I spent the day with a small specialist that sells mapping aircraft through dealers to land surveyors and pipeline inspectors. They need a battery-electric, fixed-wing survey drone that takes off and lands vertically, because their customers work from farm tracks and clearings. They expect to sell 150 a year.

What it has to do:
- Carry 5 kg, inside and looking down. The usual load is their mapping camera: 0.65 kg, body 100 x 76 x 62 mm, 54 mm lens, four M4 threads on 60 x 50 mm.
- Take off at 26 kg with the full 5 kg on board.
- Stay up for one hour with that load.
- Lift at least 1.3 times its weight in hover, for gusts.
- Touch down at 1 m/s without damage.
- Span no more than 3.6 m. Taken apart for the van, no section longer than 1.65 m.
- Be rigged by one person in 15 minutes, with hex keys at most.
- Work in showers, dust and up to 45 °C.

Dealers do the repairs, so a spare section must fit without hand work. They already stock 22.2 V, 25 Ah packs of 210 x 92 x 68 mm and 2.5 kg, with a handle and socket on one short end, and their ground equipment is set up for a 44.4 V aircraft. We use those packs; how many is up to us.

The dealer price is to be about €30,000, which leaves some €13,000 works cost with packs and without camera. The workshop's trade is sheet, plate and machined parts. Nobody there lays up composites, and there is no room to start. Tooling for the whole aircraft has to stay near €40,000.

The designer's answer:

**1. Aim for 26 kg, size for 30**

Four packs and the payload are 15 kg, which leaves 11 kg for the rest. I estimate about 15 kg for what this workshop can build, with drives. So I size at 30 kg, or 294 N, for three cases: one rotor at full thrust, a 3 g pull-up and a 1 m/s touchdown.

**2. A wing for the hour, separate rotors for landing**

- Hover takes 74 N a rotor, or 3.5 N·m × 74/113 = 2.3 N·m. At about 4,900 rpm, four rotors need 4.7 kW at their shafts, or 5.1 kW from the packs, so a plain multicopter empties 2.2 kWh in 26 minutes.
- Tilting rotors save dead weight, but put a moving joint under full thrust. I choose four fixed lift rotors and a pusher.
- The lift motors are rated at 2.4 N·m, with 3.5 N·m and 113 N at peak. Thrust over weight is 4 × 113 × cos 7° / 294 = 1.53.
- The 7° outward cant adds yaw: 113 × sin 7° × 0.562 m = 7.7 N·m a rotor, in the same sense as its 3.5 N·m reaction.
- The wing spans 3.2 m with about 0.87 m². At 30 kg and 25 m/s its lift coefficient is 0.88.
- At an assumed glide ratio of 12, drag is 25 N. With a 70% propeller the pusher needs 1.2 N·m at 7,000 rpm, against 2 N·m rated.

**3. Four packs ahead of the spar**

Two packs would give about three quarters of an hour, even in a lighter aircraft. Four stand two by two, as two series pairs in parallel: 44.4 V and 50 Ah. Ahead of the spar they balance tail and pusher. The upper two slide forward 130 mm and lift out through the front hatch; the lower two rise into their place and follow.

**4. Skins give shape, a skeleton carries load**

Bought carbon mouldings would save about 4 kg, but cost target and tooling budget rule them out. Bent sheet metal can't take the double curves. I use polycarbonate formed over plugs, 0.8 to 1.2 mm thick. It is soft, so the loads go through:
- phenolic laminate for the front, main and tail-joint frames, the firewall and the wing's spar webs;
- 7075 plate for leg frame, keel, boom ribs, root ribs and tail spar;
- birch plywood where loads are light;
- bought carbon for joiners, spar caps and stringers.

**5. A metal spine in each boom**

A front rotor at full thrust acts 527 mm from the nearer saddle: 113 × 527 = 59.6 N·m. A 30 x 1.2 mm aluminium tube has a section modulus of 752 mm³, so it sees 79 MPa. The rotor rises about 9.5 mm, with the bending between the saddles included. A load-bearing skin 36 mm across and 1 mm thick has about a twentieth of that stiffness.

Each motor hangs on a 4 mm plate under a turned mount, and comes out downward with it.

**6. Joints that a dealer can swap**

- Boom: two M6 thumb screws, 177 mm apart. One front rotor alone pulls 113 × 527/177 = 336 N on the rear screw and presses the front saddle up against the wing with 449 N. A pilot on each saddle takes the shear. The front recess is round; the rear one has 0.3 mm of float each way along the boom, so spares fit. A coding pin in the plug keeps a boom off the wrong wing.
- Wing: at 3 g a panel lifts 384 N at 0.62 m from the joint, about 240 N·m. The 27.9 x 24 mm carbon joiner sees 250 MPa; a 6061 tube of that size would be at nine tenths of yield. Two latches a side only hold the wing on.
- Tail: a V-tail needs two moving surfaces instead of three, and comes off in one piece with two thumb screws. The tail cone has a spigot and two latches.

**7. Two sprung legs and a fin**

The legs carry 77% of the mass, 11.5 kg each. At an estimated 98 N/mm, 1 m/s gives √(98,000 × 11.5) = 1,060 N. Where the leaf is 11 mm deep and 20 mm wide, 102 mm inboard of the foot, that is about 290 MPa with its rounded edges, plus the twist of the 20° rake. 7075 yields near 500 MPa. The keel passes that twist to two frames.

**8. One profile for four control surfaces**

Ailerons and ruddervators are sawn from one hollow wedge that reaches 58 mm behind its hinge, and turn on 3 mm carbon rods. At 25 m/s and full travel an aileron needs about 0.25 N·m, with a hinge coefficient of 0.3; the shorter ruddervator needs less. The servo gives 1 N·m. Arm and horn are both 18 mm, so they turn one to one.

**Making**

- Skins, hatches and rims: vacuum-formed, then trimmed on the router. Each skin opens one way; the wing root has 2.6° of draft and a rounded trailing edge.
- Laminate plate: routed, with round reliefs in inside corners so that square tabs seat.
- Plywood and most 7075 plates: laser-cut, with no tooling.
- Saddles, hardpoints and mounts: machined from 6061 bar.
- Servo frames, nose tray and fin shoe: printed in PETG.

**Bought in**

Motors, controllers, propellers, servos, latches, thumb screws, carbon sections, connectors, contactors, regulators, autopilot, radio and pitot tube. The power board is made to our drawing.

**Leads and hoses**

- Peak current is 330 A, or 165 A a pair of packs. Each pair has a 175 A fuse and a 200 A contactor.
- Each lift motor has its own supply through the root and boom plugs. Phase leads run inside the spine.
- The pusher's pair is twisted and runs low, about 130 mm under the compass.
- Two hoses join the pitot tube to the airspeed sensor.

**Assembly and service**

1. Bond keel, leg frame, floor and frames, then longerons, sleeves and decks.
2. Close the fuselage skins on them, then bolt on the legs, seal their slots and fit the avionics.
3. Build the tail cone, V-tail, wings and booms apart, with hinges and plugs in before the skins close. The wing skins are bonded at 65 °C.
4. Fit servos, lift motors and controllers from outside; the pusher's motor goes in with its firewall in step 3.
5. Join the sections and bond in the latches with the joints closed, then load payload, packs, hatches and propellers.

Servos come out under their covers. The pusher's controller lifts out with the V-tail off.

**Check against the brief**

- 5 kg payload: lifted, but at about 30 kg take-off mass. The tray that it hangs from is to be tested at 3 g.
- 26 kg with payload: missed, by about 4 kg. With only the camera it is near 26 kg. Question to the buyer: is 30 kg acceptable with the full load, or is there money for carbon mouldings, which would save about those 4 kg?
- One hour: to be tested. A fifth in reserve and three minutes' hover leave 1.5 kWh, about 85 minutes at the pusher's 1.05 kW, or 73 with the avionics at their full 44.4 × 4 = 178 W.
- Lift of 1.3 times weight: met at the motors' peak, 1.53 at 30 kg, and about 1.48 at the rear pair, since the full payload puts the centre of gravity an estimated 17 mm behind the rotors' centre.
- 1 m/s touchdown: to be tested. The fin takes the other 23% unsprung, and its core and shoe are still to be worked out for that.
- Span: met, 3.2 m of 3.6 m.
- Sections under 1.65 m: met. A wing is 1.46 m. A boom is 1.31 m with its propellers off or turned across.
- 15-minute rigging: to be tested. The pusher's propeller stays on. Hex keys at most: met, with latches, thumb screws and hex screws.
- Spares without hand work: to be tested on the first batch. The latches of a spare wing, fuselage or tail cone must be bonded in on a master joint. A spare leg needs a new collar, stuck on and sealed with silicone.
- Packs and 44.4 V: met, with four of 210 x 92 x 68 mm and 2 × 22.2 = 44.4 V.
- Camera: body and threads fit as given, but the lens is drawn about 63 mm long, which is a guess. The buyer must give its length, and the payload posts be matched to it.
- Showers, dust and 45 °C: missed as drawn, and to be tested once changed. Hatches are sealed, but the belly cover leaves (57 − 54)/2 = 1.5 mm open all round the camera's lens. It needs a foam ring there, which the model below still lacks. Each leg slot has to let the leg's root pass, and so leaves about 13 mm open under the leg; a rubber collar in two halves closes it, with silicone along its joints. The cooling vents stay open, so the pusher's controller is sealed like the lift motors'. One of their size has no room in the tail cone, but cruise takes only 1,050 W / 44.4 V = 24 A, so a 60 A type of 72 x 30 x 16 mm is enough for that. It bears the motor's 66 A peak for only 10 s, so the autopilot must limit it. In the sun a white wing skin takes up an estimated 300 W/m² and sheds 15 W/m² for each kelvin, so on a 45 °C day it reaches 45 + 300/15 = 65 °C. Bonded any cooler it may slacken, so it is bonded at that heat. At 20 °C it is then stretched by 45 × 0.064 = 2.9 mm a metre, and more in the cold, where the adhesive is to be tested. How hot packs and avionics get in the closed fuselage is still to be worked out.
- Works cost and tooling: not costed. Both must be before release, at 150 a year, against €13,000 and €40,000. Formed skins, flat plates and the shared profile serve it.

Weak spots: hover at 30 kg uses 2.3 of 2.4 N·m, and nearly all of it at the rear pair; if a hover at 45 °C overheats those motors, they must be a size larger. At 21 m/s the full load needs a lift coefficient of 1.25, close to the stall, so the autopilot's lowest speed must be set from a measured one. The pusher's propeller clears level ground by only 16 mm when a blade points down. A stone on a farm track can reach it, so the pusher's motor has a shaft sensor, and its controller, unlike the lift motors', holds the blades level for take-off and landing. That hold is to be tested in the wash of the lift rotors.

design.py (build123d, millimetres) builds the pieces and their assembly, and ends with product, the parts list, where each made piece names the folder of its shop programs. Its other words: bodies: what moves as one, the first standing still; joins: how the copies of a body hold; joints: a tree, each at 0 in the pose drawn; loops: pins that close a linkage; cables: drawn only; order: each copy with the way it comes from, and how far; show: about six seconds of the product at work; carries: the load of its use; yearly: how many are made in a year; spec: the ratings, loads, sizes and flows of such a product; drives: what moves each axis; tools: tool points with their payload; balances: it walks, flies, swims or balances. Part 1 of 5:

FILE: design.py
"""Electric lift-plus-cruise survey drone. x runs aft from the nose, z up from the floor; the left wing is at -y."""

import functools
import math
from bisect import bisect
from itertools import accumulate

from build123d import *


SPAN, LENGTH = 3200, 1830
BOND = 0.1  # glue line under a skin
FIT = 0.1  # glue line a side in slots and seats
THIN, PLATE, THICK, BLOCK = 2, 3, 8, 14  # plate stock
RELIEF, BLOCK_RELIEF = 1.6, 2.6  # across the relief in the inside corners of a plate, and of a block
STRIP, HULL_STRIP, BOOM_STRIP = 0.4, 30, 16  # glass-fibre strips lap the skins' seams from inside: thickness and widths
NOSE_STRIP, NOSE_CUT, FIN_STRIP = {1: 0.19, -1: 0.28}, 0.04, (0.17, 26, 196)  # share of each side's curve; chords cut off a rib's nose for it; the fin's share, lower and upper end

# Fuselage and tail cone: x, top, bottom, half width
HULL = ((3, 249, 233, 8), (15, 264, 225, 19), (45, 292, 208, 40), (110, 335, 182, 73), (220, 374, 158, 106), (380, 398, 144, 125), (560, 400, 148, 125),
        (740, 387, 163, 112), (930, 366, 182, 92), (1100, 348, 199, 75), (1255, 335, 211, 62), (1450, 322, 224, 48), (1650, 313, 234, 39), (LENGTH, 309, 239, 35))
OVAL = ((0, 1), (0.68, 1), (1.26, 0.66), (1.26, -0.66), (0.68, -1), (0, -1))  # poles of half a section, in half widths and half heights
HULL_WALL = 1.2
NOSE_Z, THRUST_Z, TAIL_JOINT, SEAM = 241, 274, 1255, 0.6
ROOT_DRAFT, ROOT_BLUNT, ROOT_FILLET = 2.6, 8, 10  # the sheet needs a round trailing edge to form over
ROOT_FLARE = ((55, 10, 60, 1.2), (75, 6, 34, 1.13), (95, 3, 13, 1.06), (112, 1, 3.5, 1.02), (130, 0, 0, 1), (140, 0, 0, 1), (149.4, 0, 0, 1))  # y, more chord ahead and behind, thickness
PYLON = ((1458, 308, 288, 3), (1472, 320, 280, 13), (1505, 334, 272, 23), (1570, 344, 268, 30), (1650, 346, 266, 30), (1730, 342, 268, 23), (1780, 333, 274, 11), (1792, 320, 286, 3))
FIN = ((-4, 1784, 1818, 4.5), (6, 1756, 1827, 6.5), (22, 1738, 1828, 7.5), (60, 1700, 1820, 8.5), (115, 1652, 1802, 10), (170, 1597, 1784, 12), (208, 1540, 1778, 15), (245, 1455, 1790, 19))  # z, leading edge, trailing edge, half thickness
BLADE = ((0, 0, 0), (0, 0.5, 1), (0.05, 1, 1), (0.3, 1.55, 1), (0.7, 0.7, 1), (0.98, 0.35, 1), (1, 0.33, 1.1), (1, 0, 0))  # poles of half a fin section, and each one's share of the wall

# Hatches, seen from the side: the sill's front end (x, z), its rise in degrees, its length, the lean of the front and rear edges, corner radius
FRONT_HATCH = ((103, 269), 10.5, 392, 2, 24, 24)
CENTRE_HATCH = ((533, 383), -4.8, 331, 12, 12, 10)
BELLY_HATCH = ((630, 172), 5.4, 236, 12, 12, 10)

# Aerofoil: poles of the curved front of each side, in chords; behind them the side runs straight to the trailing edge
FOIL = {1: ((0, 0), (0, 0.05), (0.17, 0.112), (0.44, 0.0952), (0.66, 0.0578), (1, 0)), -1: ((0, 0), (0, -0.028), (0.07, -0.044), (0.2, -0.044), (0.32, -0.0374), (1, 0))}
SKIN = 0.8
# Wing and tail: y, leading edge, trailing edge, height of the trailing edge, share of the aerofoil's thickness
WING_ROOT, WING_BREAK, INCIDENCE = (150, 560, 926, 292, 1), (1450, 681, 865, 322.5, 1), 2
WING_TIP = (WING_BREAK, (1480, 686, 864, 325, 0.97), (1510, 700, 865, 332, 0.9), (1540, 726, 869, 344, 0.76), (1570, 768, 877, 360, 0.52), (SPAN / 2, 826, 892, 381, 0.03))
TAIL_ROOT, TAIL_BREAK = (40, 1532, 1794, 336, 1), (430, 1682, 1828, 418, 1)
TAIL_TIP = (TAIL_BREAK, (446, 1690, 1828, 423, 0.95), (462, 1705, 1828.5, 431, 0.8), (477, 1730, 1829, 443, 0.52), (492, 1770, LENGTH, 459, 0.03))
TAIL_MIDDLE = ((-40, *TAIL_ROOT[1:]), (-20, 1526, 1793, 333, 1), (0, 1524, 1792.5, 332, 1), (20, 1526, 1793, 333, 1), TAIL_ROOT)
WING, TAIL = (WING_ROOT, WING_BREAK, INCIDENCE), (TAIL_ROOT, TAIL_BREAK, 0)

FLAP_CHORD, FLAP_WALL, FLAP_GAP, HINGE_ROD = 58, 0.8, 1.2, 3
AILERON = (WING, 803, 636, (21, 9))  # panel, y of the inner end, length of the bay, droop of the left and the right one as parked
RUDDERVATOR = (TAIL, 62, 364, (6, 9))
AILERON_TRAVEL, RUDDERVATOR_TRAVEL = (22, 28), (28, 20)  # up, down
END_GAP = {AILERON: 2, RUDDERVATOR: 1.2}  # to the rib at each end; the plastic outgrows the carbon by 0.064 a metre and kelvin, and stays free to 100 C
HINGE_BUSH, PIN_PLAY = (4.5, 3), 0.03  # outside and length of the bushes at a surface's three hinges; hinge rods and clevis pins are ground so much under their holes

# Booms: x, top, bottom, half width
BOOM_Y, BOOM_WALL, ROTOR_X, ROTOR_REACH, ROTOR_CANT = 511, 1.0, 690, 562, 7
POD = ((654, 241, 236, 3), (649, 249, 229, 13), (630, 259, 222, 28), (600, 267, 218, 39), (562, 271, 217, 44), (520, 272, 222, 38), (480, 273, 231, 26), (435, 275, 238, 19), (370, 278.5, 242.5, 17), (290, 283.5, 247.5, 17))  # from the rotors' centre
BOOM_MIDDLE = ((480, 291, 252, 17.5), (540, 299, 254, 18), (590, 311, 254, 19.5), (660, 318, 253, 21), (740, 318, 253, 21), (820, 309, 253, 20.5), (900, 292, 252, 18))
BOOM = tuple((ROTOR_X - r[0], *r[1:]) for r in POD) + BOOM_MIDDLE + tuple((ROTOR_X + r[0], *r[1:]) for r in POD[::-1])
TUBE_D, TUBE_WALL, TUBE_Z, TUBE_LEVEL, TUBE_REACH, TUBE_DROOP, TUBE_BEND = 30, 1.2, 273, 165, 498, 3.6, 300
MOTOR_PLATE, PLATE_SLOT, FORMER_REACH = (46, 4), (-35, -13, 14), 476  # width and thickness; ends and width of the slot for the motor's leads
MOUNT, MOUNT_COLLAR, MOUNT_LOCK, MOUNT_SCREWS, MOUNT_TAP = (26, 26, 13.5), 2, 12, ((-56.5, -43.5), 10.7), 10  # length of spigot and head, bore; the screws' places from the rotor's axis
MOTOR_ARCH, POD_HOLE, POD_HOLE_AT = (41, 70, 15), 4, 17  # the opening under a pod: reach beyond and before the motor's axis, height; holes on top that let air in over the motor
BOOM_SCREWS = (655, 832)
SADDLE_TOP, SADDLE_SHOULDER, SADDLE_THICK, SADDLE_NECK, SADDLE_FILLET, SADDLE_TAP = 305, 289.2, 12, 13, 2.6, 18
SADDLE_PILOT, PILOT_PLAY, LEAD_IN = (10, 4), 0.06, 0.5  # the pilot on a saddle's neck takes the shear off the thumb screw: diameter and height
PILOT_FLOAT = 0.3  # each way along the boom, of the rear pilot in its recess
SADDLE_RING, SADDLE_LUG = 35, (22.5, 10)  # across the ring; reach and height of the lugs that carry the controllers' plates
ESC_X, ESC_SCREWS, ESC_WAY, TUBE_WAY = sum(BOOM_SCREWS) / 2, 60, (57.5, 27, 24), (64.5, 16)  # from a controller's middle: the ways for its leads through plate and skin, and into the spine

# Propellers: radius, leading and trailing edge from the blade's axis, thickness; pitch; hub diameter and height
LIFT_PROP = (((12, 11, -11, 8), (35, 13, -15, 6.5), (62, 19, -29, 5), (95, 21, -34, 4.4), (150, 19, -29, 3.6), (215, 15, -21, 2.6), (272, 10, -14, 1.8), (289, 7, -11, 1.4), (295, 2, -7, 1)), 200, 34, 10)
PUSH_PROP = (((10, 10, -10, 12), (32, 13, -14, 9), (58, 18, -25, 6.5), (88, 19, -27, 5), (140, 16, -22, 4), (195, 11, -15, 2.8), (238, 7, -9, 1.8), (252, 4, -7, 1.4), (258, 0, -4, 1)), 280, 32, 16)
PUSH_ANGLE = 0  # level, as its controller holds it near the ground
# name, fore (-1) or aft (1), side, turning sense seen from above (1: anticlockwise), angle as parked
ROTORS = (("front left", -1, -1, -1, -43), ("front right", -1, 1, 1, -62), ("rear left", 1, -1, 1, 76), ("rear right", 1, 1, -1, 49))

# Front legs, in their raked plane: centre line as distance from the middle, depth below the root, width
LEG = ((30, 0, 16), (58, 0, 16), (102, 11, 11), (139, 48, 9), (171, 110, 7.5), (204, 181, 7))
LEG_THICK, LEG_ROUND, LEG_RAKE, LEG_ROOT_X = 20, 3, 20, 434
LEG_PADDLE, LEG_BOLTS = (3, 22, 4, 7), ((13, 1), (13, -13))  # the root ends in a paddle that takes the rake's twist: inner edge, depth, corner and throat radii; its bolts
LEG_FIT_BOLT, LEG_TAB_Y = (LEG[1][0], 0), 38  # a shoulder screw in reamed holes takes the shear; it ends inside the leg frame, so its nut draws the head down on the leg
LEG_FIT_D = 8  # shoulder diameter, h8
LEG_FIT_L = 25  # shoulder length, +0.25 / 0
LEG_FIT_M = 6  # thread, major diameter
LEG_FIT_PITCH = 1  # thread pitch
LEG_FIT_B = 11  # thread length below the shoulder, neck included
LEG_FIT_NECK = 4.58  # neck diameter between thread and shoulder
LEG_FIT_NECKW = 2.6  # neck length, without thread
LEG_FIT_RELIEF = 2  # grinding relief under the head, where the shoulder doesn't guide
LEG_FIT_HEAD = 13  # head diameter
LEG_FIT_K = 5.5  # head height
LEG_FIT_HEX = 4  # hexagon socket, across flats
LEG_FIT_SOCKET = 3.3  # socket depth
LEG_SEAL, LEG_SEAL_AT, LEG_SEAL_SPLIT = (42, 74, 2), (432, 165.5), -7  # the rubber collar over a leg's slot: length, height and thickness; x and z of its middle; where its halves meet, in the leg's plane
SHOE, SHOE_ENDS, DRAIN = (4, 18), (1769, 1816), (3, 1776)  # under the fin: height of the sole and of the spigot, the spigot's ends; the drain's diameter and x

# Structure inside the fuselage
NOSE_FRAME_X, FRONT_FRAME_X, MAIN_FRAME_X, REAR_FRAME_X, WAIST_FRAME_X, TAIL_FORMER_X = 27, 366, 594, 890, 1165, 1545
JOINT_FRAME_X, CONE_RING_X, FIREWALL_X = TAIL_JOINT - PLATE / 2 - FIT / 2, TAIL_JOINT + PLATE / 2 + FIT / 2, LENGTH - PLATE / 2
FRONT_FRAME_TOP, FRONT_WINDOW, FRONT_HUMP, MAIN_FRAME_TOP, LEG_FRAME_HALF, TAIL_DECK_END = 260, 86, (33, 216), 370, 88, 1702
TAB, FLOOR_TAB_Y, LONGERON_TAB_Z, TRAY_TAB_X, CORE_TAB_X, CORE_TAB_Z = 16, 76, 300, (640, 840), 1618, 292
KEEL_TAB, KEEL_TAB_X, KEEL_TAB_Z, KEEL_LAP_Z, KEY_WAY = 10, 540, (164, 184), 182, 8  # height and places of the keel's tenons; where it hooks over the leg frame; way for a hexagon key
FLOOR_Z, TRAY_Z, REAR_DECK_Z, TAIL_DECK_Z = 197, 334, 318, 311  # upper faces
LONGERON_Y, LONGERON_FOOT, LONGERON_HUMP, TRAY_HALF = 62, 277, (56, 344), 66  # the hump carries the fuselage over the main joiner: length, top
FLANK_WAY, TRAY_WAY = (106, 238, 10, 30), (752, 52, 38, 13)  # for leads beside the packs, and down through the tray: place and size
RIM_GAP, RIM_WALL, RIM_LAP, RIM_LIP = 1.1, 1.0, 8, 7  # a rim hangs on structural tape, which leaves this room for the seal
RIM_WAYS = {FRONT_HATCH: ((30, 108), (128, 383)), CENTRE_HATCH: ((30, 268),), BELLY_HATCH: ((23, 213),)}  # the ways in through each rim, along its sill
BOW_DEPTH, BOW_CROWN, BOW_FINGER = 11, 7, (10, 0.3)  # of the front hatch's bows and frame, and how much deeper at the crown; a finger's reach below the rim's lip, and its play
SEAL, SPACER, SEAL_WASHER = (5, 1.5), (4.3, 9, 0.8), (4, 8, 1.5, 1.3)  # foam, squeezed 27%; nylon stop at each screw in a rim, which lets hatch and rim give 0.3; rubber washer, free and squeezed
MAIN_JOINER = (690, 313.7, 28, 24, 1035)  # x, z, outside, inside, length
REAR_JOINER = (800, 306, 16, 12, 700)
SLEEVE_D, JOINER_PLAY = {MAIN_JOINER: 32, REAR_JOINER: 18}, 0.1  # a joiner is ground this much under the bore of its sleeves
CENTRE_SLEEVE, WING_SLEEVES = 299, (367.8, 202.4)
TAIL_SLEEVE = (32, 30.3, 93)
SPIGOT_Z, SPIGOT, DOWELS, DOWEL = 260, (30, 26, 385), ((-22, 296), (22, 296)), (6, 20)
ROOT_PLUG, TAIL_PLUG_Z, SADDLE_PLUG_X, PYLON_PLUG_X = (750, 308), 229, 759, 1663
KEEL_WAY, TWIST = (36, 18, 222), (80, 5.2)  # the pusher's feed passes under the compass along the keel, twisted: size and height of its way through the waist frame; lay and spacing
PLUG = (30, 13.8, 13, 16, 6)  # length, width, depth of the plug and of the socket, nose
PLUG_EAR, PLUG_FLOAT, PLUG_LEAD = (2, 4, 8, 3.1, 10), 0.6, (1.2, 0.7)  # an ear's reach, width on plug and socket, start and end behind the face; play a side; lead-in on nose and mouth
ROOT_PLUG_LENGTH, BOOM_PLUG, CODING_PIN = 44, (48, 12, 31, 3.5), (4, 16, 20)  # the boom's plug: length, depth, length of its nose, height of its ears; its pin's diameter, height and place
PLUG_PORTS, SOCKET_PORTS, PORT_DEPTH = (-7.8, ((4, 0.6), (4, -3.8), (2, 4.4))), (12.5, ((4, -10.4), (4, -5.2), (2.5, 0), (4, 5.2), (4, 10.4))), 6  # where a boom connector's leads enter: height, then size and place of each
FORMER_GROMMET, GROMMET_LIP, GROMMET_NIP = (20, 15, 25), 2, 0.7  # hole, bore, flange; what the way in is narrower a side
FORMER_WAYS = ((-17, 291), (17, 291))

# Structure of wing and tail
SPAR_SHARE, CAP, TAIL_SPAR_X, TAIL_SPAR_REACH = 0.41, (10, 2), 1640, 235
TAIL_FOOT = (20, 8)  # y and width of the two feet by which the tail's spar stands on the deck
HEX = 14  # across the flats of a hardpoint, and between the ribs that hold it
HARDPOINT_NECK, HARDPOINT_BORE, TAIL_RIB_Y = 12, 6.6, (HEX + THIN) / 2 + FIT
WING_HARDPOINTS = dict(zip(BOOM_SCREWS, ((16, 12), (24, 5))))  # length, and height of the tenons that go through both boom ribs
STUB_RIB_Y, ROOT_RIB_Y = WING_ROOT[0] - PLATE / 2 - FIT / 2, WING_ROOT[0] + PLATE / 2 + FIT / 2
RIB_Y, LEAD_SHARE, RIB_MARGIN = (350, BOOM_Y - TAIL_RIB_Y, BOOM_Y + TAIL_RIB_Y, 660), 0.54, 8.5
BOOM_RIB_WAY, BLOCK_X, BLOCK_GAP = (314, 36, 13), 664, 14  # height and size of the way for leads; front of the blocks that tie a sleeve to the spar; the boom block's gap under the sleeve
STRINGER, STRINGER_LENGTHS = (4, 3), {"Long": 1278, "Outer": 910, "Inner": 640, "Short": 347}  # square carbon tube and its bore; they part the skins into narrower panels
# upper (1) or lower skin, share of the chord, y of the inner end
STRINGERS = {"Long": ((1, 0.13, 154), (1, 0.56, 154), (-1, 0.13, 154)), "Outer": ((1, 0.28, 521), (-1, 0.28, 521)), "Inner": ((1, 0.7, 154), (1, 0.85, 154), (-1, 0.7, 154), (-1, 0.81, 154)),
             "Short": ((-1, 0.235, 154), (-1, 0.56, 154), (-1, 0.56, 521), (-1, 0.56, 946))}
TAIL_TUBE, TAIL_TUBE_SHARE, TAIL_SPAR_HOLES = (8, 6, 392), 0.25, (13, (40, 94, 114, 134))  # carries each half of the tail beyond its spar; diameter and y of the spar's holes
LUG, WEB_AHEAD, HORN_ROOT = 3.5, 10, 10

# Fasteners and fittings on the skin
FRONT_HATCH_SCREWS, CENTRE_HATCH_SCREWS = ((205, 0), (480, 58), (480, -58)), ((548, 0), (820, 0))  # x, distance to the left
BOW_SCREW_X = 396  # this one holds the front hatch's rear bow, and comes off with the hatch
BELLY_SCREWS = ((644, 0), (852, 0))
NOSE_SCREWS, NOSE_SCREW_Z, NOSE_TRAY_Z = (170, 249), (239, 231), 228
LATCH_X, TAIL_LATCH_Z, LATCH = (640, 841), 285, (55, 20, 28, 7)  # case length, keeper length, width, depth
TAIL_SCREWS, TAIL_SCREW_Z = (1566, 1692), 353
LATCH_PIVOT, LATCH_BAR, LATCH_PIN, LATCH_OPEN = (46, -3.6), (-9, -2.3), 2.5, 60  # along the latch and under the skin; the bar pulls above the pivot, and so pulls the lever shut
LATCH_BEARER, BEARER_TENON = (17, 20), (2.5, 14)  # length and width of the block under each half of a latch, and of its tenon
NUT_PLATES, PILOT = {4: (14, 5), 6: (20, 8)}, 2.5
THUMB_HEAD, THUMB_LENGTHS = (15, 12), (40, 25, 55)
ANTENNA_X, ANTENNA_D, ANTENNA_Z, ANTENNA_STALK = 1189, 60, 364, 14
ANTENNA_SOCKET = (12, 10.5, 9, 12, 10)  # thread, across its flat, bore, height above the deck and depth below it
BUTTON = (1081, 270)
VENTS, VENT_PITCH, VENT_SIZE = (1641, 269), 14.5, (34, 6, -50)  # first centre; length, width, slant
OUTLET_X, OUTLET = 1806, (36, 10)  # lets the cooling air out, and a hexagon key in to the pusher motor's screws
PITOT_D, PITOT_OUT, PITOT_IN, BUSH_D, BUSH_LENGTH = 7, 106, 42, 10, 30

# Supply and avionics
PACK, PACK_END, PACK_ENTRY, STRAP, STRAP_X = (210, 92, 68), MAIN_FRAME_X - PLATE / 2, 130, (20, 1.5), (410, 490)
PACK_SOCKET, PACK_PLUG, PACK_PIN = (14, 28, 16, 27), (2, 18), (8, 11, 13)  # width, height, length and place of the socket; the plug's wall and back; its pins' diameter, length and pitch
PACK_HANDLE, FUSE_HOLDER, FUSE_AT = (70, 24, 8, 48), (24, 60, 18), (48, 184)  # width, reach, height and place of the handle; y and z of a fuse
ISOLATOR_AT, BOARD_X, BOARD, BOARD_HOLES, BOARD_POST, AUTOPILOT_X = (615, 28), 694, (112, 80, 2), (102, 70), 10, 777
PAYLOAD_POSTS, PAYLOAD_POST, CAMERA_X, CAMERA, LENS_D = ((666, 38), (820, 38)), 40, 745, (100, 76, 62), 54
BOARD_CORNER, CAMERA_SCREWS, PAYLOAD_Z = 4, (60, 50), TRAY_Z - THIN - PAYLOAD_POST - PLATE
BOARD_ROWS, BOARD_EDGE, TERMINAL = {"front left": -24, "rear left": -12, "pusher": 0, "rear right": 12, "front right": 24}, 35, 9  # y of each motor's branch and of the small sockets; height of a lug on its screw terminal
PACK_TERMINAL, MOTOR_TERMINAL, PRESS_PIN = (13, 5), (9, 4), (2.54, 1.5)  # size and pins a side of the press-fit terminals; the pins' pitch and hole
BOARD_PADS = {"left battery +": (-46, -8), "right battery +": (-46, 8), "left battery -": (-46, -24), "right battery -": (-46, 24), "left tap": (-42, -BOARD_EDGE), "right tap": (-42, BOARD_EDGE), "sense": (31, -BOARD_EDGE),
              **{f"{load} {pole}": (x, y) for load, y in BOARD_ROWS.items() for pole, x in (("+", 29), ("-", 46))},
              "regulator 1": (17, -BOARD_EDGE), "regulator 2": (17, BOARD_EDGE), "regulator 3": (-7, BOARD_EDGE), "regulator 4": (-7, -BOARD_EDGE)}
ISOLATOR, AUTOPILOT, DAMPER, RADIO, AIRSPEED, REGULATOR = (34, 50, 20), (44, 85, 16), 3, (60, 38, 14), (30, 20, 10), (44, 18, 10)
REGULATORS, NOSE_UNITS = ((709, -51), (709, 51), (662, 51), (662, -51)), ((215, -42), (205, 42))

# Outrunners: bell diameter, length to the propeller, stator height, slots, magnets, circle of the four M4 in the base
LIFT_MOTOR, PUSH_MOTOR = (68, 32, 14, 24, 28, 48), (60, 61, 34, 24, 28, 38)
MOTOR_SHAFT, MOTOR_BEARING, PROP_CIRCLE, PUSH_SHAFT = 8, (19, 6), 20, 44
MOTOR_BASE, MOTOR_HUB, STATOR_BORE, BELL_WALL, BELL_CAP, MAGNET = 6, 8, 24, 1.5, 5, 2.2
PROP_PILOT, PROP_TAP, CLAMP, WASHER = 10, 7, (30, 2), 1.6
DRIVE_PINS = (3, 6, 20)  # the pusher's hub drives its propeller by two pins, so no torque reaches the nut: diameter, length, spacing
ESC, PUSH_ESC, PUSH_ESC_AT = (84, 35, 19), (72, 30, 16), (1719, 279)  # speed controllers; the pusher's lifts out once the V-tail is off

# Servo and linkage: the servo's arm and the horn are equally long, so the surface turns as the servo does
SERVO, SERVO_OFFSET, SERVO_LUG = (30, 35.5, 10), (-7.5, 5.5), 18.5
ARM, LINK, LINK_AT = 18, 50, {AILERON: 130, RUDDERVATOR: 110}
SPLINE, LINK_PIN, CLEVIS, CLEVIS_PLAY = 5, 2, (7, 16), (0.15, 0.8)  # play a side on the arm, and on the horn, which creeps along its pin as the surface warms
CLIP, PIN_HEAD = (1.5, 4, 0.4, 1.28), (3.6, 0.8)  # groove, outside, thickness and mouth of DIN 6799
BAY, BAY_HEIGHT, BAY_Y, BAY_WALL, COVER, COVER_SCREW = (51, 57), 16, 20.5, 3, 1, 4.5


# ---------------------------------------------------------------- lines and lofts

def fair(rows, per):
    """Rows at `per` steps between each two given ones, on a natural spline through them."""
    steps = [math.dist(a[:4], b[:4]) ** 0.7 for a, b in zip(rows, rows[1:])]
    columns = []
    for v in zip(*rows):
        bend, carry = [0.0] * len(v), [0.0] * len(v)
        for i in range(1, len(v) - 1):
            a, b = steps[i - 1], steps[i]
            pivot = 2 * (a + b) - a * carry[i - 1]
            carry[i], bend[i] = b / pivot, (6 * ((v[i + 1] - v[i]) / b - (v[i] - v[i - 1]) / a) - a * bend[i - 1]) / pivot
        for i in range(len(v) - 2, 0, -1):
            bend[i] -= carry[i] * bend[i + 1]
        columns.append([(1 - t) * v[i] + t * v[i + 1] + h * h / 6 * (((1 - t) ** 3 - 1 + t) * bend[i] + (t ** 3 - t) * bend[i + 1]) for i, h in enumerate(steps) for t in (k / per for k in range(per))] + [v[-1]])
    return list(zip(*columns))


def between(rows, x):
    """The row at x, on a straight line between its neighbours or on from the last two."""
    i = min(max(bisect([r[0] for r in rows], x) - 1, 0), len(rows) - 2)
    t = (x - rows[i][0]) / (rows[i + 1][0] - rows[i][0])
    return tuple(a + (b - a) * t for a, b in zip(rows[i], rows[i + 1]))


@functools.cache
def lines(rows, inset=0.0):
    """Close rows (station, upper edge, lower edge, half width) of the surface that lies `inset` inside a body."""
    fine, out = fair(rows, 24), []
    for k, (x, top, bottom, half) in enumerate(fine):
        a, b = fine[max(k - 1, 0)], fine[min(k + 1, len(fine) - 1)]
        slopes = [way * (b[i] - a[i]) / (b[0] - a[0]) for i, way in ((1, 1), (2, -1), (3, 1))]
        lean = math.sin((math.atan(slopes[0]) + math.atan(slopes[1])) / 4 + math.atan(slopes[2]) / 2)
        up, down, side = (inset * min(math.hypot(1, s) - s * lean, 1.5) for s in slopes)
        out.append((x + inset * lean, top - up, bottom + down, half - side))
    return out


def bezier(poles, t):
    n = len(poles) - 1
    return tuple(sum(math.comb(n, i) * t ** i * (1 - t) ** (n - i) * p[k] for i, p in enumerate(poles)) for k in range(len(poles[0])))


def oval(row):
    """Poles of the left half of a section, from the crown to the keel."""
    x, top, bottom, half = row
    return [(x, -u * half, (top + bottom) / 2 + v * (top - bottom) / 2) for u, v in OVAL]


def stretched(poles, lo, hi):
    """The poles of the same curve, run on from lo to hi."""
    out = []
    for k in range(len(poles)):
        points = [Vector(p) for p in poles]
        for t in [hi] * k + [lo] * (len(poles) - 1 - k):
            points = [a + (b - a) * t for a, b in zip(points, points[1:])]
        out.append(points[0])
    return out


def half_loft(sections, past):
    """A solid through half sections. It ends flat on the centre plane, or, as a room to hollow another with, runs on past it."""
    sections = [stretched(s, -0.03, 1.03) if past else s for s in sections]
    solid = Solid.make_loft([Wire([Edge.make_bezier(*s), Edge.make_line(s[-1], s[0])]) for s in sections])
    if past:
        return solid
    middle = solid.faces().sort_by(Axis.Y)[-1]
    return Solid(Shell([f for f in solid.faces() if not f.is_same(middle)] + [Face(middle.outer_wire())])).fix()


@functools.cache
def half_body(rows, inset=0.0, past=False, start=None, end=None):
    """The left half of a streamlined body, whole or from start to end."""
    fine = lines(rows, inset)
    picked = [r for r in fine[::8] if (start is None or r[0] > start + 3) and (end is None or r[0] < end - 8)]
    return half_loft([oval(r) for r in sorted(picked + [between(fine, x) for x in (start, end) if x is not None])], past)


@functools.cache
def whole_hull(inset, start, end):
    """Both sides of the fuselage over a stretch of its length."""
    sections = [oval(r) for r in lines(HULL, inset)[::8] if start - 70 < r[0] < end + 70 and r[0] > 20]
    return Solid.make_loft([Wire([Edge.make_bezier(*s), Edge.make_bezier(*((x, -y, z) for x, y, z in s[::-1]))]) for s in sections])


def on_body(rows, x, inset=0.0, z=None, y=None, up=1):
    """The point of a body's left side at x and a height z, or at x and a distance y from the middle, above or below."""
    poles = oval(between(lines(rows, inset), x))
    lo, hi = (0.0, 1.0) if y is None else (0.5 - 0.5 * up, 0.5)
    for _ in range(40):
        p = bezier(poles, t := (lo + hi) / 2)
        lo, hi = (t, hi) if (p[2] > z if y is None else -p[1] < y) else (lo, t)
    return Vector(p)


def hull_seat(x, **where):
    """A plane that lies on the fuselage's skin, z outward and x aft."""
    p = on_body(HULL, x, **where)
    aft = on_body(HULL, x + 1, **where) - on_body(HULL, x - 1, **where)
    if where.get("y") == 0:
        across = Vector(0, 1, 0)
    else:
        key = "z" if "z" in where else "y"
        across = on_body(HULL, x, **{**where, key: where[key] + 0.5}) - on_body(HULL, x, **{**where, key: where[key] - 0.5})
    normal = aft.cross(across).normalized()
    middle = sum(between(lines(HULL), x)[1:3]) / 2
    return Plane(p, aft, normal if normal.dot(p - (x, 0, middle)) > 0 else -normal)


FIN_ROWS = tuple((z, rear, front, half) for z, front, rear, half in FIN)


def blade(z, rear, front, half, inset):
    """Poles of the left half of a fin section."""
    return [(front + u * (rear - front), inset * share - v * half, z) for u, v, share in BLADE]


def fin_section(z, inset):
    return blade(*between(lines(FIN_ROWS, inset), z)[:3], between(lines(FIN_ROWS), z)[3], inset)


def fin_body(inset=0.0, past=False):
    rows = zip(lines(FIN_ROWS, inset)[::8], lines(FIN_ROWS)[::8])
    return half_loft([blade(z if k else outer[0] + inset, rear, front, outer[3], inset) for k, ((z, rear, front, _), outer) in enumerate(rows)], past)


def foil(station, incidence, up, out=0.0, steep=1.0, swept=1.0):
    """Poles of one side of an aerofoil on the left, nose first, `out` above the inside of the skin. A skin that rises or sweeps is thicker in this section."""
    y, nose, trail, z, share = station
    chord, rise = trail - nose - SKIN * swept, math.tan(math.radians(incidence))
    moves = ((1, 0), (1, 0.8), (0.2, 1.05), (0, 1), (0, 1), (0, 1))
    points = [(nose + SKIN * swept + u * chord - out * a * swept, v * chord * share + up * out * b * steep) for (u, v), (a, b) in zip(FOIL[up], moves)]
    return [Vector(x, -y, z + h + (trail - x) * rise) for x, h in points]


def foil_edges(poles, back=False):
    edges = [Edge.make_bezier(*poles[:5]), Edge.make_line(*poles[4:])]
    return [Edge.make_line(poles[5], poles[4]), Edge.make_bezier(*poles[4::-1])] if back else edges


def spans(panel):
    """The stretches of the left wing, or of the left half of the tail with its middle, each a list of (station, steep, swept)."""
    def curved(rows):
        fine = fair(rows, 2)
        ends = [(fine[max(k - 1, 0)], fine[min(k + 1, len(fine) - 1)]) for k in range(len(fine))]
        return [(r, *(min(math.hypot(1, (b[i] - a[i]) / (b[0] - a[0])), 2) if k else 1 for i in (3, 1))) for k, (r, (a, b)) in enumerate(zip(fine, ends))]
    left = [[(panel[0], 1, 1), (panel[1], 1, 1)], curved(WING_TIP if panel is WING else TAIL_TIP)]
    return left if panel is WING else [[(r, 1, 1) for r in TAIL_MIDDLE]] + left


def lofted(stretches, section):
    """One solid over all stretches of a panel."""
    lofts = [Solid.make_loft([section(*s) for s in span], ruled=len(span) == 2) for span in stretches]
    joints = [-span[0][0][0] for span in stretches[1:]]
    inner = lambda f: f.bounding_box(optimal=False).size.Y < 0.01 and any(abs(f.center().Y - y) < 0.01 for y in joints)
    return Solid(Shell([f for solid in lofts for f in solid.faces() if not inner(f)])).fix()


@functools.cache
def rest_plane(panel, up):
    """The plane that a left skin lies on while it is trimmed: an upper skin's parting, a lower skin's flat underside."""
    root, tip = (foil(station, panel[2], up, SKIN * (up < 0)) for station in panel[:2])
    aft = root[5] - root[0 if up > 0 else 4]
    return Plane(root[5], aft, (tip[5] - root[5]).cross(aft))


@functools.cache
def panel_skin(panel, up):
    """The upper or lower skin as it comes off its plug."""
    def section(station, steep, swept):
        inside, outside = (foil(station, panel[2], up, out, steep, swept) for out in (0, SKIN))
        land = Vector(rest_plane(panel, up).z_dir.Y * math.sqrt(swept ** 2 - 1), 0, 1) * (up * SKIN * steep * 0.9)  # the trimmed edge, square to the rest plane
        heel = outside[0] - (max(land.X, 0), 0, 0)
        ease = 0.9 * math.sqrt((swept - 1) * station[4]) * (up > 0)  # where the edge sweeps as it rises, the upper nose lies flatter
        outside[:3] = heel + land, outside[1] + (min(land.X, 0), 0, land.Z * 0.3 - ease), outside[2] - (0, 0, ease / 2)
        return Wire([*foil_edges(inside), Edge.make_line(inside[5], outside[5]), *foil_edges(outside, True), Edge.make_line(outside[0], heel), Edge.make_line(heel, inside[0])])
    return lofted(spans(panel), section)


def station_at(panel, y):
    return between(TAIL_MIDDLE if panel is TAIL and abs(y) < TAIL_ROOT[0] else panel[:2], abs(y))


def skin_z(panel, x, y, up, out=0.0):
    """Height of the inside of a skin, or of a surface `out` beyond it, at x and y."""
    poles = [tuple(p) for p in foil(station_at(panel, y), panel[2], up, out)]
    return between([bezier(poles[:5], k / 60)[::2] for k in range(61)] + [poles[5][::2]], x)[1]


def stub_station(y, ahead=0, behind=0, share=1):
    _, nose, trail, z, _ = station_at(WING, y)
    behind += ROOT_BLUNT - 4
    return y, nose - ahead + HULL_WALL - SKIN, trail + behind, z - behind * math.tan(math.radians(INCIDENCE)), share * 0.965


def root_stub(inset=0.0):
    """The wing root that flares out of the fuselage's left side; its room runs on past its end."""
    sections = []
    for k, row in enumerate(ROOT_FLARE):
        y = row[0] + (inset > 0 and k == len(ROOT_FLARE) - 1)
        out = HULL_WALL + 0.3 - inset + (ROOT_FLARE[-1][0] - row[0]) * math.tan(math.radians(ROOT_DRAFT))
        top, bottom = (foil(stub_station(y, *row[1:]), INCIDENCE, up, out) for up in (1, -1))
        top[5], bottom[5] = (side[5] + (side[4] - side[5]).normalized() * ROOT_BLUNT for side in (top, bottom))
        reach = 0.62 * (top[5] - bottom[5]).length
        heel = [top[5], *(side[5] + (side[5] - side[4]).normalized() * reach for side in (top, bottom)), bottom[5]]
        sections.append(Wire([*foil_edges(top), Edge.make_bezier(*heel), *foil_edges(bottom, True)]))
    return Solid.make_loft(sections)


def twin(place, symmetry=Plane.XZ):
    """Where the right-hand copy goes of a piece that is placed on the left and is symmetric about one of its own planes."""
    plane, flip = Plane(place) if isinstance(place, Location) else place, lambda v: Vector(v.X, -v.Y, v.Z)
    x_way, z_way = (-1 if symmetry == Plane.YZ else 1), (-1 if symmetry == Plane.XY else 1)
    return Plane(flip(plane.origin), flip(plane.x_dir) * x_way, flip(plane.z_dir) * z_way).location


def both(place, symmetry=Plane.XZ):
    return [place if isinstance(place, Location) else place.location, twin(place, symmetry)]


def side_prism(sketch, near=-200, far=200):
    """An outline drawn in x and z, run across the aircraft."""
    return Compound([Solid.extrude(Plane.XZ.offset(-near) * face, (0, far - near, 0)) for face in sketch.faces()])


def plan_prism(sketch, low=-100, high=600):
    return Compound([Solid.extrude(Pos(0, 0, low) * face, (0, 0, high - low)) for face in sketch.faces()])


def rounded(corners, radius):
    """A polygon with rounded corners."""
    face = Face(Wire.make_polygon(corners))
    face = face if face.normal_at().Z > 0 else Face(Wire.make_polygon(corners[::-1]))
    return face.fillet_2d(radius, face.vertices()) if radius else face


def slab(width, height, radius, x=0.0, y=0.0):
    return rounded([(x + a * width / 2, y + b * height / 2) for a, b in ((-1, -1), (1, -1), (1, 1), (-1, 1))], radius)


def disc(d, x=0.0, y=0.0):
    return Face(Wire.make_circle(d / 2, Plane((x, y, 0))))


def bore(place, d, depth=12):
    """A round hole both ways from a plane."""
    return Solid.make_cylinder(d / 2, 2 * depth, place.offset(-depth))


# ---------------------------------------------------------------- places

def hinge_plane(flap):
    """On the hinge axis at the inner end of a left control surface: x aft along its middle at neutral, y up, z outboard along the axis."""
    panel, y = flap[:2]
    trail = [foil(station_at(panel, v), panel[2], 1)[5] for v in (y, y + 100)]
    axis = (trail[0] - trail[1]).normalized()
    sides = [foil(station_at(panel, y), panel[2], up)[4] - trail[0] for up in (1, -1)]
    ahead = sum(((s - axis * s.dot(axis)).normalized() for s in sides), Vector()).normalized()
    return Plane(trail[0] + ahead * FLAP_CHORD, -ahead, -axis)


WEDGE = (math.atan(FOIL[1][4][1] / (1 - FOIL[1][4][0])) - math.atan(FOIL[-1][4][1] / (1 - FOIL[-1][4][0]))) / 2
FLAP_NOSE = round(FLAP_CHORD * math.sin(WEDGE) + SKIN, 1)


def flap_place(flap, droop):
    return hinge_plane(flap).location * Rot(0, 0, -droop)


def hatch_plane(hatch):
    """On a hatch's sill at its front end: x along the sill, z outward."""
    (x, z), rise = hatch[:2]
    along = Vector(math.cos(math.radians(rise)), 0, math.sin(math.radians(rise)))
    return Plane((x, 0, z), along, along.cross(Vector(0, -1 if hatch is BELLY_HATCH else 1, 0)))


def hatch_outline(hatch, gap=0.0):
    """A hatch's outline from the side, in its own x and z, `gap` inside the opening."""
    _, _, length, front, rear, radius = hatch
    high = 150 if hatch is FRONT_HATCH else 60
    a, b = (math.tan(math.radians(v)) * high for v in (front, rear))
    return rounded([(gap, gap), (length - gap, gap), (length - gap + b, high), (gap - a, high)], radius - gap)


def tube_z(reach):
    """Height of a boom's spine at a distance from the rotors' centre."""
    return TUBE_Z - max(abs(reach) - TUBE_LEVEL, 0) * math.tan(math.radians(TUBE_DROOP))


def on_spine(rotor, reach):
    return Vector(ROTOR_X + rotor[1] * reach, rotor[2] * BOOM_Y, tube_z(reach))


def rotor_plane(rotor):
    """Under a motor plate, on the rotor's axis: z up and canted outward, x toward the pod's end. The plate's top meets the spine's axis there."""
    up, top = Vector(0, rotor[2] * math.sin(math.radians(ROTOR_CANT)), math.cos(math.radians(ROTOR_CANT))), on_spine(rotor, ROTOR_REACH)
    along = top - on_spine(rotor, TUBE_REACH)
    return Plane(top - up * MOTOR_PLATE[1], along - up * along.dot(up), up)


def mount_plane(rotor):
    """On the end of a spine: z out along it, x up with the rotor's cant."""
    end, up = on_spine(rotor, TUBE_REACH), rotor_plane(rotor).z_dir
    along = (on_spine(rotor, ROTOR_REACH) - end).normalized()
    return Plane(end, up - along * up.dot(along), along)


LEG_DOWN = Vector(-math.sin(math.radians(LEG_RAKE)), 0, -math.cos(math.radians(LEG_RAKE)))
LEG_PLANE = Plane((LEG_ROOT_X, 0, -LEG_DOWN.Z * (LEG[-1][1] + LEG[-1][2] / 2 - LEG_ROUND) + LEG_ROUND - LEG_DOWN.X * (LEG_THICK / 2 - LEG_ROUND)), (0, -1, 0), LEG_DOWN.cross(Vector(0, -1, 0)))
LEG_FRAME = LEG_PLANE.offset(-(LEG_THICK + THICK) / 2)


def across(x):
    """A frame's plane: its x is the aircraft's y, its y the height."""
    return Plane.YZ.offset(x)


def lengthwise(y):
    """A rib's plane at y to the left: its x is the aircraft's, its y the height."""
    return Plane.XZ.offset(y)


def level(z):
    return Plane.XY.offset(z)


def rib_planes(flap):
    """The ribs at both ends of a control surface and in its middle."""
    return [hinge_plane(flap).offset(z) for z in (-FLAP_GAP / 2 - THIN / 2, flap[2] / 2, flap[2] + FLAP_GAP / 2 + THIN / 2)]


def bay_plane(flap):
    """On a left servo's shaft, in the plane of its arm: x aft along the lower skin, y inboard, z up from that skin."""
    hinge, up = hinge_plane(flap), rest_plane(flap[0], -1).z_dir
    aft = up.cross(hinge.z_dir)
    return Plane(hinge.origin + hinge.z_dir * LINK_AT[flap] - aft * LINK, aft, up)


def arm_place(flap, droop):
    return bay_plane(flap).location * Rot(0, droop, 0)


def link_place(flap, droop):
    """On the pin in a left servo's arm, x along the pushrod."""
    bay = bay_plane(flap)
    return Plane((arm_place(flap, droop) * Pos(0, 0, -ARM)).position, bay.x_dir, bay.z_dir).location


def cover_place(flap):
    """In the middle of a left servo bay, on the face that the cover is screwed to."""
    return bay_plane(flap).location * Pos(SERVO_OFFSET[0], BAY_Y, -BAY_DEPTH)


BAY_DEPTH = FLAP_CHORD * math.sin(WEDGE) - 1.8 * BOND


def wing_point(y, up, share=SPAR_SHARE):
    """On the inside of a wing skin, over the spar or at another share of the chord."""
    _, nose, trail, _, _ = station_at(WING, y)
    x = nose + share * (trail - nose)
    return Vector(x, -y, skin_z(WING, x, y, up))


SPAR_ENDS = (WING_ROOT[0] + PLATE + FIT, 1433)


def spar_plane():
    a, b = (wing_point(y, 1) for y in SPAR_ENDS)
    along = Vector(b.X - a.X, b.Y - a.Y, 0).normalized()
    return Plane((a.X, a.Y, 0), along, along.cross(Vector(0, 0, 1)))


def cap_plane(up, share=SPAR_SHARE, start=SPAR_ENDS[0], thick=CAP[1]):
    """In the middle of the inner end of a spar cap or a stringer: x along it, z square to the skin."""
    a, b = (wing_point(y, up, share) for y in (start, SPAR_ENDS[1]))
    chordwise = Vector(2, 0, skin_z(WING, a.X + 1, -a.Y, up) - skin_z(WING, a.X - 1, -a.Y, up))
    normal = (b - a).cross(chordwise).normalized()
    return Plane(a - normal * up * (thick / 2 + BOND) + (b - a).normalized() * 0.3, b - a, normal)


def stringer_planes(kind):
    return [cap_plane(*row, STRINGER[0]) for row in STRINGERS[kind]]


def tail_tube_plane():
    """In the middle of the left tube in the tail, x along it."""
    xs = [nose + TAIL_TUBE_SHARE * (trail - nose) for _, nose, trail, _, _ in TAIL[:2]]
    a, b = (Vector(x, -y, sum(skin_z(TAIL, x, y, up) for up in (1, -1)) / 2) for x, (y, *_) in zip(xs, TAIL[:2]))
    line = Plane(a, b - a, (b - a).cross(Vector(1, 0, 0)))
    return line.shift_origin(crossing(rib_planes(RUDDERVATOR)[2], line) + line.x_dir * (THIN - TAIL_TUBE[2] / 2))


def latch_planes():
    """On the joint line of each left latch: x toward its case, z out of the skin."""
    planes, root = [], WING_ROOT[0]
    for x in LATCH_X:
        at = lambda dx, dy: Vector(x + dx, -root - dy, skin_z(WING, x + dx, root + dy, 1, SKIN))
        planes.append(Plane(at(0, 0), (0, -1, at(0, 1).Z - at(0, 0).Z), Vector(0, -1, at(0, 1).Z - at(0, 0).Z).cross(at(1, 0) - at(-1, 0))))
    seat = hull_seat(TAIL_JOINT, z=TAIL_LATCH_Z)
    return planes + [Plane(seat.origin, -seat.x_dir, seat.z_dir)]


def hatch_seats(hatch):
    """Of the screws that draw a hatch down on its rim."""
    screws = FRONT_HATCH_SCREWS if hatch is FRONT_HATCH else CENTRE_HATCH_SCREWS if hatch is CENTRE_HATCH else BELLY_SCREWS
    return [Plane(both(hull_seat(x, y=abs(y), up=-1 if hatch is BELLY_HATCH else 1))[y < 0]) for x, y in screws]


def cover_seats(hatch):
    return hatch_seats(hatch) + [hull_seat(BOW_SCREW_X, y=0)] * (hatch is FRONT_HATCH)


def bow_planes():
    """Across the front hatch's sill, y up from it: the frame under the front screw, the bow behind the rim's cross band, and the bow under its own screw."""
    sill, seat = hatch_plane(FRONT_HATCH), hull_seat(BOW_SCREW_X, y=0)
    places = sill.to_local_coords(hatch_seats(FRONT_HATCH)[0].offset(-HULL_WALL - RIM_GAP - RIM_WALL).origin).X, RIM_WAYS[FRONT_HATCH][1][0] + PLATE
    return [*(Plane(sill.origin + sill.x_dir * x, (0, 1, 0), sill.x_dir) for x in places), Plane(crossing(sill, Plane(seat.origin, seat.z_dir, seat.x_dir)), (0, 1, 0), seat.x_dir)]


def hardpoint_top(x):
    return round(skin_z(WING, x - 6, BOOM_Y, 1, SKIN) + 0.6, 1) if x > MAIN_JOINER[0] else round(skin_z(WING, x + 6, BOOM_Y, 1, SKIN) + 0.6, 1)


def flat_on(plane, points):
    """Points of the aircraft, as they lie in a plate's own plane."""
    return [(p.X, p.Y) for p in (plane.to_local_coords(Vector(q)) for q in points)]


def lap(plate, other, thick, other_thick, z, up):
    """The slot in a plate, from height z upward or downward, by which another plate crosses it."""
    way = plate.z_dir.cross(other.z_dir)
    width = (other_thick + thick * abs(plate.z_dir.dot(other.z_dir))) / way.length + 2 * FIT
    way = way.normalized() * math.copysign(1, way.Z)
    side = plate.z_dir.cross(way)
    start = plate.origin + side * ((other.origin - plate.origin).dot(other.z_dir) / side.dot(other.z_dir))
    start += way * ((z - start.Z) / way.Z - up * FIT)
    return rounded(flat_on(plate, [start + side * (a * width / 2) + way * (b * up * 80) for a, b in ((-1, 0), (1, 0), (1, 1), (-1, 1))]), 0)


def crossing(plane, line):
    """Where a plane's x axis passes through a plate."""
    return line.origin + line.x_dir * ((plane.origin - line.origin).dot(plane.z_dir) / line.x_dir.dot(plane.z_dir))


def frame_face(x, thick, rows=HULL, wall=HULL_WALL):
    """The section that a frame fills inside a body."""
    faces = [between(lines(rows, wall + BOND), x + d * thick / 2) for d in (-1, 1)]
    poles = [p[1:] for p in oval((x, min(r[1] for r in faces), max(r[2] for r in faces), min(r[3] for r in faces)))]
    return Face(Wire([Edge.make_bezier(*poles), Edge.make_bezier(*((-y, z) for y, z in poles[::-1]))]))


def seam_flats(x, thick, ups, rows=HULL, wall=HULL_WALL, width=HULL_STRIP):
    """What is cut off a frame's top (1) or bottom to let a joining strip pass."""
    edges = [up * min(up * on_body(rows, x + d * thick / 2, wall + 2 * BOND + STRIP, y=width / 2, up=up).Z for d in (-1, 1)) for up in ups]
    return [span(-200, 200, z, z + up * 20) for z, up in zip(edges, ups)]


def deck_face(start, end, heights, rows=HULL, wall=HULL_WALL, place=lambda x, y: (x, y)):
    """The plan that a level plate fills inside a body, between its lower and upper face."""
    stations = [start + (end - start) * k / 8 for k in range(9)]
    edge = [(x, min(-on_body(rows, x, wall + BOND, z=z).Y for z in heights)) for x in stations]
    left, right = [place(x, -y) for x, y in edge], [place(x, y) for x, y in edge[::-1]]
    return Face(Wire([Edge.make_spline(left), Edge.make_line(left[-1], right[0]), Edge.make_spline(right), Edge.make_line(right[-1], left[0])]))

def rib_face(panel, plane, thick=THIN, stations=None, out=-BOND, trim=16):
    """The aerofoil that a rib fills, in its own plane; it stops `trim` short of the trailing edge."""
    sides, (first, last) = [], stations or panel[:2]
    lean = abs(plane.y_dir.Y - (last[3] - first[3]) / (last[0] - first[0]))
    for up in (1, -1):
        root, tip = (foil(station, panel[2], up, out - thick / 2 * lean) for station in (first, last))
        face = plane.offset(thick / 2)
        poles = [Vector(p) for p in flat_on(plane, [a + (b - a) * ((face.origin - a).dot(face.z_dir) / (b - a).dot(face.z_dir)) for a, b in zip(root, tip)])]
        sides.append(poles[:5] + [poles[5] + (poles[4] - poles[5]).normalized() * trim])
    return Face(Wire([*foil_edges(sides[0]), Edge.make_line(sides[0][5], sides[1][5]), *foil_edges(sides[1], True)]))


def plug_hole(x, y, length=PLUG[0]):
    return slab(length + 2 * FIT, PLUG[1] + 2 * FIT, 2, x, y)


def latch_notch(plate, latch):
    """The notch in a rib or frame that a latch's lips pass through."""
    half, x = LATCH[2] / 2 + 0.3, latch.to_local_coords(crossing(plate, latch)).X
    return rounded(flat_on(plate, [latch.from_local_coords((x, y, z)) for y, z in ((-half, -3.93), (half, -3.93), (half, 8), (-half, 8))]), 0)


def bearer_plane(plate, latch):
    """In the middle of the shoulder by which a latch's bearer stands on the back of a rib or frame: x away from the joint, z toward the latch."""
    under = latch.offset(-LATCH[3] - BOND - THICK / 2)
    away = under.x_dir * math.copysign(1, (plate.origin - latch.origin).dot(plate.z_dir) * under.x_dir.dot(plate.z_dir))
    slant = sum(abs(way.dot(plate.z_dir)) * size / 2 for way, size in ((under.y_dir, LATCH_BEARER[1]), (under.z_dir, THICK)))
    return Plane(crossing(plate, under) + away * (PLATE / 2 + FIT + slant), away, under.z_dir)


def bearer_mortise(plate, latch):
    """The tenon follows the skin's slope, so it crosses the plate at a slant."""
    bearer = bearer_plane(plate, latch)
    middle, height = crossing(plate, bearer), THICK + PLATE * abs(bearer.z_dir.dot(plate.z_dir))
    return rounded(flat_on(plate, [middle + bearer.y_dir * (a * (BEARER_TENON[1] / 2 + FIT)) + bearer.z_dir * (b * (height / 2 + FIT)) for a, b in ((-1, -1), (1, -1), (1, 1), (-1, 1))]), 0)


def edge_point(plane, u, w, height):
    """Where a line up a plate, at u along it and w off its middle, meets a surface that is given by its height."""
    v = 0.0
    for _ in range(6):
        p = plane.from_local_coords((u, v, w))
        v += (height(p) - p.Z) / plane.y_dir.Z
    return u, v


def on_circle(size, count=4, first=45):
    return [Vector(size / 2, 0).rotate(Axis.Z, first + 360 * k / count) for k in range(count)]


# ---------------------------------------------------------------- fuselage and tail cone skins

PARTING = Plane.XZ.offset(0.9 * BOND)  # leaves the glue line between two halves


def on_hatch(hatch, shape):
    return hatch_plane(hatch).location * shape


def side_view(plane, points):
    """Points of a plane, seen from the side."""
    return [(p.X, p.Z) for p in map(plane.from_local_coords, points)]


def leg_slot():
    """Lets the paddle pass."""
    top, bottom = LEG[0][2] / 2 + 0.8, -LEG_PADDLE[1] - 0.8
    return rounded(side_view(LEG_PLANE, [(0, v, w * (LEG_THICK / 2 + 0.8)) for v, w in ((top, -1), (top, 1), (bottom, 1), (bottom, -1))]), 3.5)


def tail_latch_window(start, end):
    half = LATCH[2] / 2 + 0.7
    return rounded(side_view(latch_planes()[2], [(x, y, -1.6) for x, y in ((start, -half), (end, -half), (end, half), (start, half))]), 2.6)


def keeper_window(latch):
    half = LATCH[2] / 2 + 0.5
    return rounded(side_view(latch, [(0, y, z) for y, z in ((-half, -6), (half, -6), (half, 9), (-half, 9))]), 2.6)


KEEPER_FLOOR = WING_ROOT[0] - LATCH[1] - 0.6


def nose_seats():
    return [hull_seat(x, z=z) for x in NOSE_SCREWS for z in NOSE_SCREW_Z]


def with_wing_root(hull, inset=0.0):
    """The left half of the hull, blended into its wing root."""
    with BuildPart() as body:
        add(hull)
        add(root_stub(inset))
        fillet([e for e in body.edges(Select.NEW) if e.center().Y < -ROOT_FLARE[0][0]], ROOT_FILLET + inset)
    return body.part


@functools.cache
def fuselage_half():
    outside = with_wing_root(half_body(HULL, end=TAIL_JOINT - SEAM / 2))
    room = with_wing_root(half_body(HULL, HULL_WALL, True, HULL[0][0] - 1, TAIL_JOINT + 1), HULL_WALL)
    with BuildPart() as skin:
        add(outside)
        add(room, mode=Mode.SUBTRACT)
        openings = [on_hatch(h, side_prism(hatch_outline(h))) for h in (FRONT_HATCH, CENTRE_HATCH, BELLY_HATCH)]
        windows = [side_prism(leg_slot()), side_prism(tail_latch_window(-8, LATCH[0] + 0.5)), bore(hull_seat(ANTENNA_X, y=0), ANTENNA_STALK + 1)]
        keepers = [side_prism(keeper_window(latch), -200, -KEEPER_FLOOR) for latch in latch_planes()[:2]]
        add(openings + windows + keepers + [bore(seat, 3.2) for seat in nose_seats()], mode=Mode.SUBTRACT)
        split(bisect_by=PARTING)
    return skin.part


def make_left_fuselage_skin():
    with BuildPart() as skin:
        add(fuselage_half())
        add(bore(hull_seat(BUTTON[0], z=BUTTON[1]), 12.2), mode=Mode.SUBTRACT)
    return skin.part


def mirrored(left):
    with BuildPart() as right:
        add(left)
        mirror(about=Plane.XZ, mode=Mode.REPLACE)
    return right.part


def make_right_fuselage_skin():
    return mirrored(fuselage_half())


def hatch_stretch(hatch):
    return hatch[0][0] - 12, hatch[0][0] + hatch[2] + 30


def hull_layer(hatch, outer, inner, within):
    """The layer of the hull between two insets, in a hatch's own frame, as far as it lies within a shape."""
    start, end = hatch_stretch(hatch)
    own = hatch_plane(hatch).location.inverse()
    return (own * whole_hull(outer, start, end) & within) - own * whole_hull(inner, start, end)


def hatch_holes(hatch, seats):
    own = hatch_plane(hatch).location.inverse()
    return [own * bore(seat, 4.5) for seat in seats]


def lens_spot():
    """The camera's axis on the belly cover."""
    return flat_on(hatch_plane(BELLY_HATCH), [on_body(HULL, CAMERA_X, y=0, up=-1)])[0]


def hatch_cover(hatch):
    with BuildPart() as cover:
        add(hull_layer(hatch, 0, HULL_WALL, side_prism(hatch_outline(hatch, SEAM))))
        add(hatch_holes(hatch, cover_seats(hatch)), mode=Mode.SUBTRACT)
        if hatch is BELLY_HATCH:
            add(plan_prism(disc(LENS_D + 3, *lens_spot())), mode=Mode.SUBTRACT)
    return cover.part


def make_front_hatch():
    return hatch_cover(FRONT_HATCH)


def make_centre_hatch():
    return hatch_cover(CENTRE_HATCH)


def make_belly_cover():
    return hatch_cover(BELLY_HATCH)


def rim_box(hatch):
    """Front end, rear end and lower edge of the flange under a hatch."""
    return (-10, hatch[2] + 36, -RIM_LAP) if hatch is FRONT_HATCH else (-10, hatch[2] + 10, -RIM_LAP / 2)


def rim_edge(hatch, start, end):
    """Length and half width along the side of a way in through a hatch's flange."""
    plane, edge = hatch_plane(hatch), []
    for x in (start + (end - start) * k / 6 for k in range(7)):
        p = plane.from_local_coords((x, 0, RIM_LIP if hatch is FRONT_HATCH else 2))
        edge.append((x, round(-on_body(HULL, p.X, HULL_WALL + RIM_GAP + RIM_WALL, z=p.Z).Y - 0.5, 1)))
    return edge


def rim_openings(hatch):
    """The front rim has one band across it, ahead of the packs' way, for its front screw."""
    edges = [rim_edge(hatch, *ends) for ends in RIM_WAYS[hatch]]
    return [rounded([(x, -y) for x, y in edge] + edge[::-1], 4.5) for edge in edges]


def rim_lips(hatch):
    """In plan, where the front flange's steep sides are milled level, so that no sharp edge meets the hand."""
    edges = [rim_edge(hatch, *ends) for ends in RIM_WAYS[hatch] if hatch is FRONT_HATCH]
    return [rounded([(x, side * (y - 10)) for x, y in edge] + [(x, side * (y + 8)) for x, y in edge[::-1]], 4.5) for edge in edges for side in (-1, 1)]


def hatch_rim(hatch):
    start, end, low = rim_box(hatch)
    with BuildPart() as rim:
        add(hull_layer(hatch, HULL_WALL + RIM_GAP, HULL_WALL + RIM_GAP + RIM_WALL, plan_prism(slab(end - start, 400, 0, (start + end) / 2), low, 200)))
        add([plan_prism(face) for face in rim_openings(hatch)] + hatch_holes(hatch, hatch_seats(hatch)), mode=Mode.SUBTRACT)
        for face in rim_lips(hatch):
            add(plan_prism(face, RIM_LIP), mode=Mode.SUBTRACT)
    return rim.part


def make_front_hatch_rim():
    return hatch_rim(FRONT_HATCH)


def make_centre_hatch_rim():
    return hatch_rim(CENTRE_HATCH)


def make_belly_rim():
    return hatch_rim(BELLY_HATCH)


def hatch_band(hatch, outer, inner):
    """From the side, a strip along a hatch's edge."""
    return side_prism(hatch_outline(hatch, outer) - hatch_outline(hatch, inner))


def rim_tape(hatch):
    return hull_layer(hatch, HULL_WALL, HULL_WALL + RIM_GAP, hatch_band(hatch, rim_box(hatch)[2], -0.4))


def hatch_seal(hatch):
    """At its free thickness: the hatch presses it down."""
    with BuildPart() as seal:
        add(hull_layer(hatch, HULL_WALL + RIM_GAP - SEAL[1], HULL_WALL + RIM_GAP, hatch_band(hatch, SEAM + 0.4, SEAM + 0.4 + SEAL[0])))
        add([plan_prism(face) for face in rim_openings(hatch)], mode=Mode.SUBTRACT)
    return seal.part


def saddle_window(panel, y_at, start, end, gap):
    """From the side: what a wing or the tail takes out of the fairing that it sits on."""
    stations = [start + (end - start) * (k / 14) ** 1.6 for k in range(15)]
    under = [(x, skin_z(panel, max(x, station_at(panel, y_at(x))[1] + 1), y_at(x), -1, SKIN) - gap) for x in stations]
    corners = [under[-1], (end, 400), (start - 3.5, 400), (start - 3.5, under[0][1] + 3.5)]
    return Face(Wire([Edge.make_spline(under), *(Edge.make_line(a, b) for a, b in zip(corners, corners[1:])), Edge.make_tangent_arc(corners[-1], (0, -1), under[0])]))


def pylon_window():
    return saddle_window(TAIL, lambda x: 0.5 * max(between(lines(PYLON), x)[3] - 6, 0), TAIL_MIDDLE[2][1] + 2.5, PYLON[-1][0] + 10, 1.2)


def vent_slots():
    return [Pos(VENTS[0] + k * VENT_PITCH, VENTS[1]) * Rot(0, 0, VENT_SIZE[2]) * SlotOverall(*VENT_SIZE[:2], mode=Mode.PRIVATE).face() for k in range(3)]


def outlet_slot():
    return Pos(OUTLET_X, THRUST_Z) * SlotOverall(*OUTLET, rotation=90, mode=Mode.PRIVATE).face()


def cone_rooms(past=True):
    return [half_body(HULL, HULL_WALL, past, TAIL_JOINT - 1, LENGTH + 1), half_body(PYLON, HULL_WALL, past), fin_body(HULL_WALL, past)]


@functools.cache
def make_left_tail_cone_skin():
    vents = [*vent_slots(), outlet_slot()]
    with BuildPart() as skin:
        add(half_body(HULL, start=TAIL_JOINT + SEAM / 2))
        add(half_body(PYLON))
        add(fin_body())
        for room in cone_rooms():
            add(room, mode=Mode.SUBTRACT)
        add([side_prism(face) for face in (pylon_window(), tail_latch_window(-LATCH[1] - 0.5, 8), *vents)], mode=Mode.SUBTRACT)
        split(bisect_by=PARTING)
        split(bisect_by=level(SHOE[0]))
    return skin.part


def make_right_tail_cone_skin():
    return mirrored(make_left_tail_cone_skin())


# ---------------------------------------------------------------- wing, tail and boom skins

def routed(panel, up, place, corners, radius):
    """An opening in a left skin, from its corners about a place."""
    rest, place = rest_plane(panel, up), Plane(place) if isinstance(place, Location) else place
    return rest * rounded(flat_on(rest, map(place.from_local_coords, corners)), radius)


def oblong(x0, x1, half, z):
    return [(x0, -half, z), (x1, -half, z), (x1, half, z), (x0, half, z)]
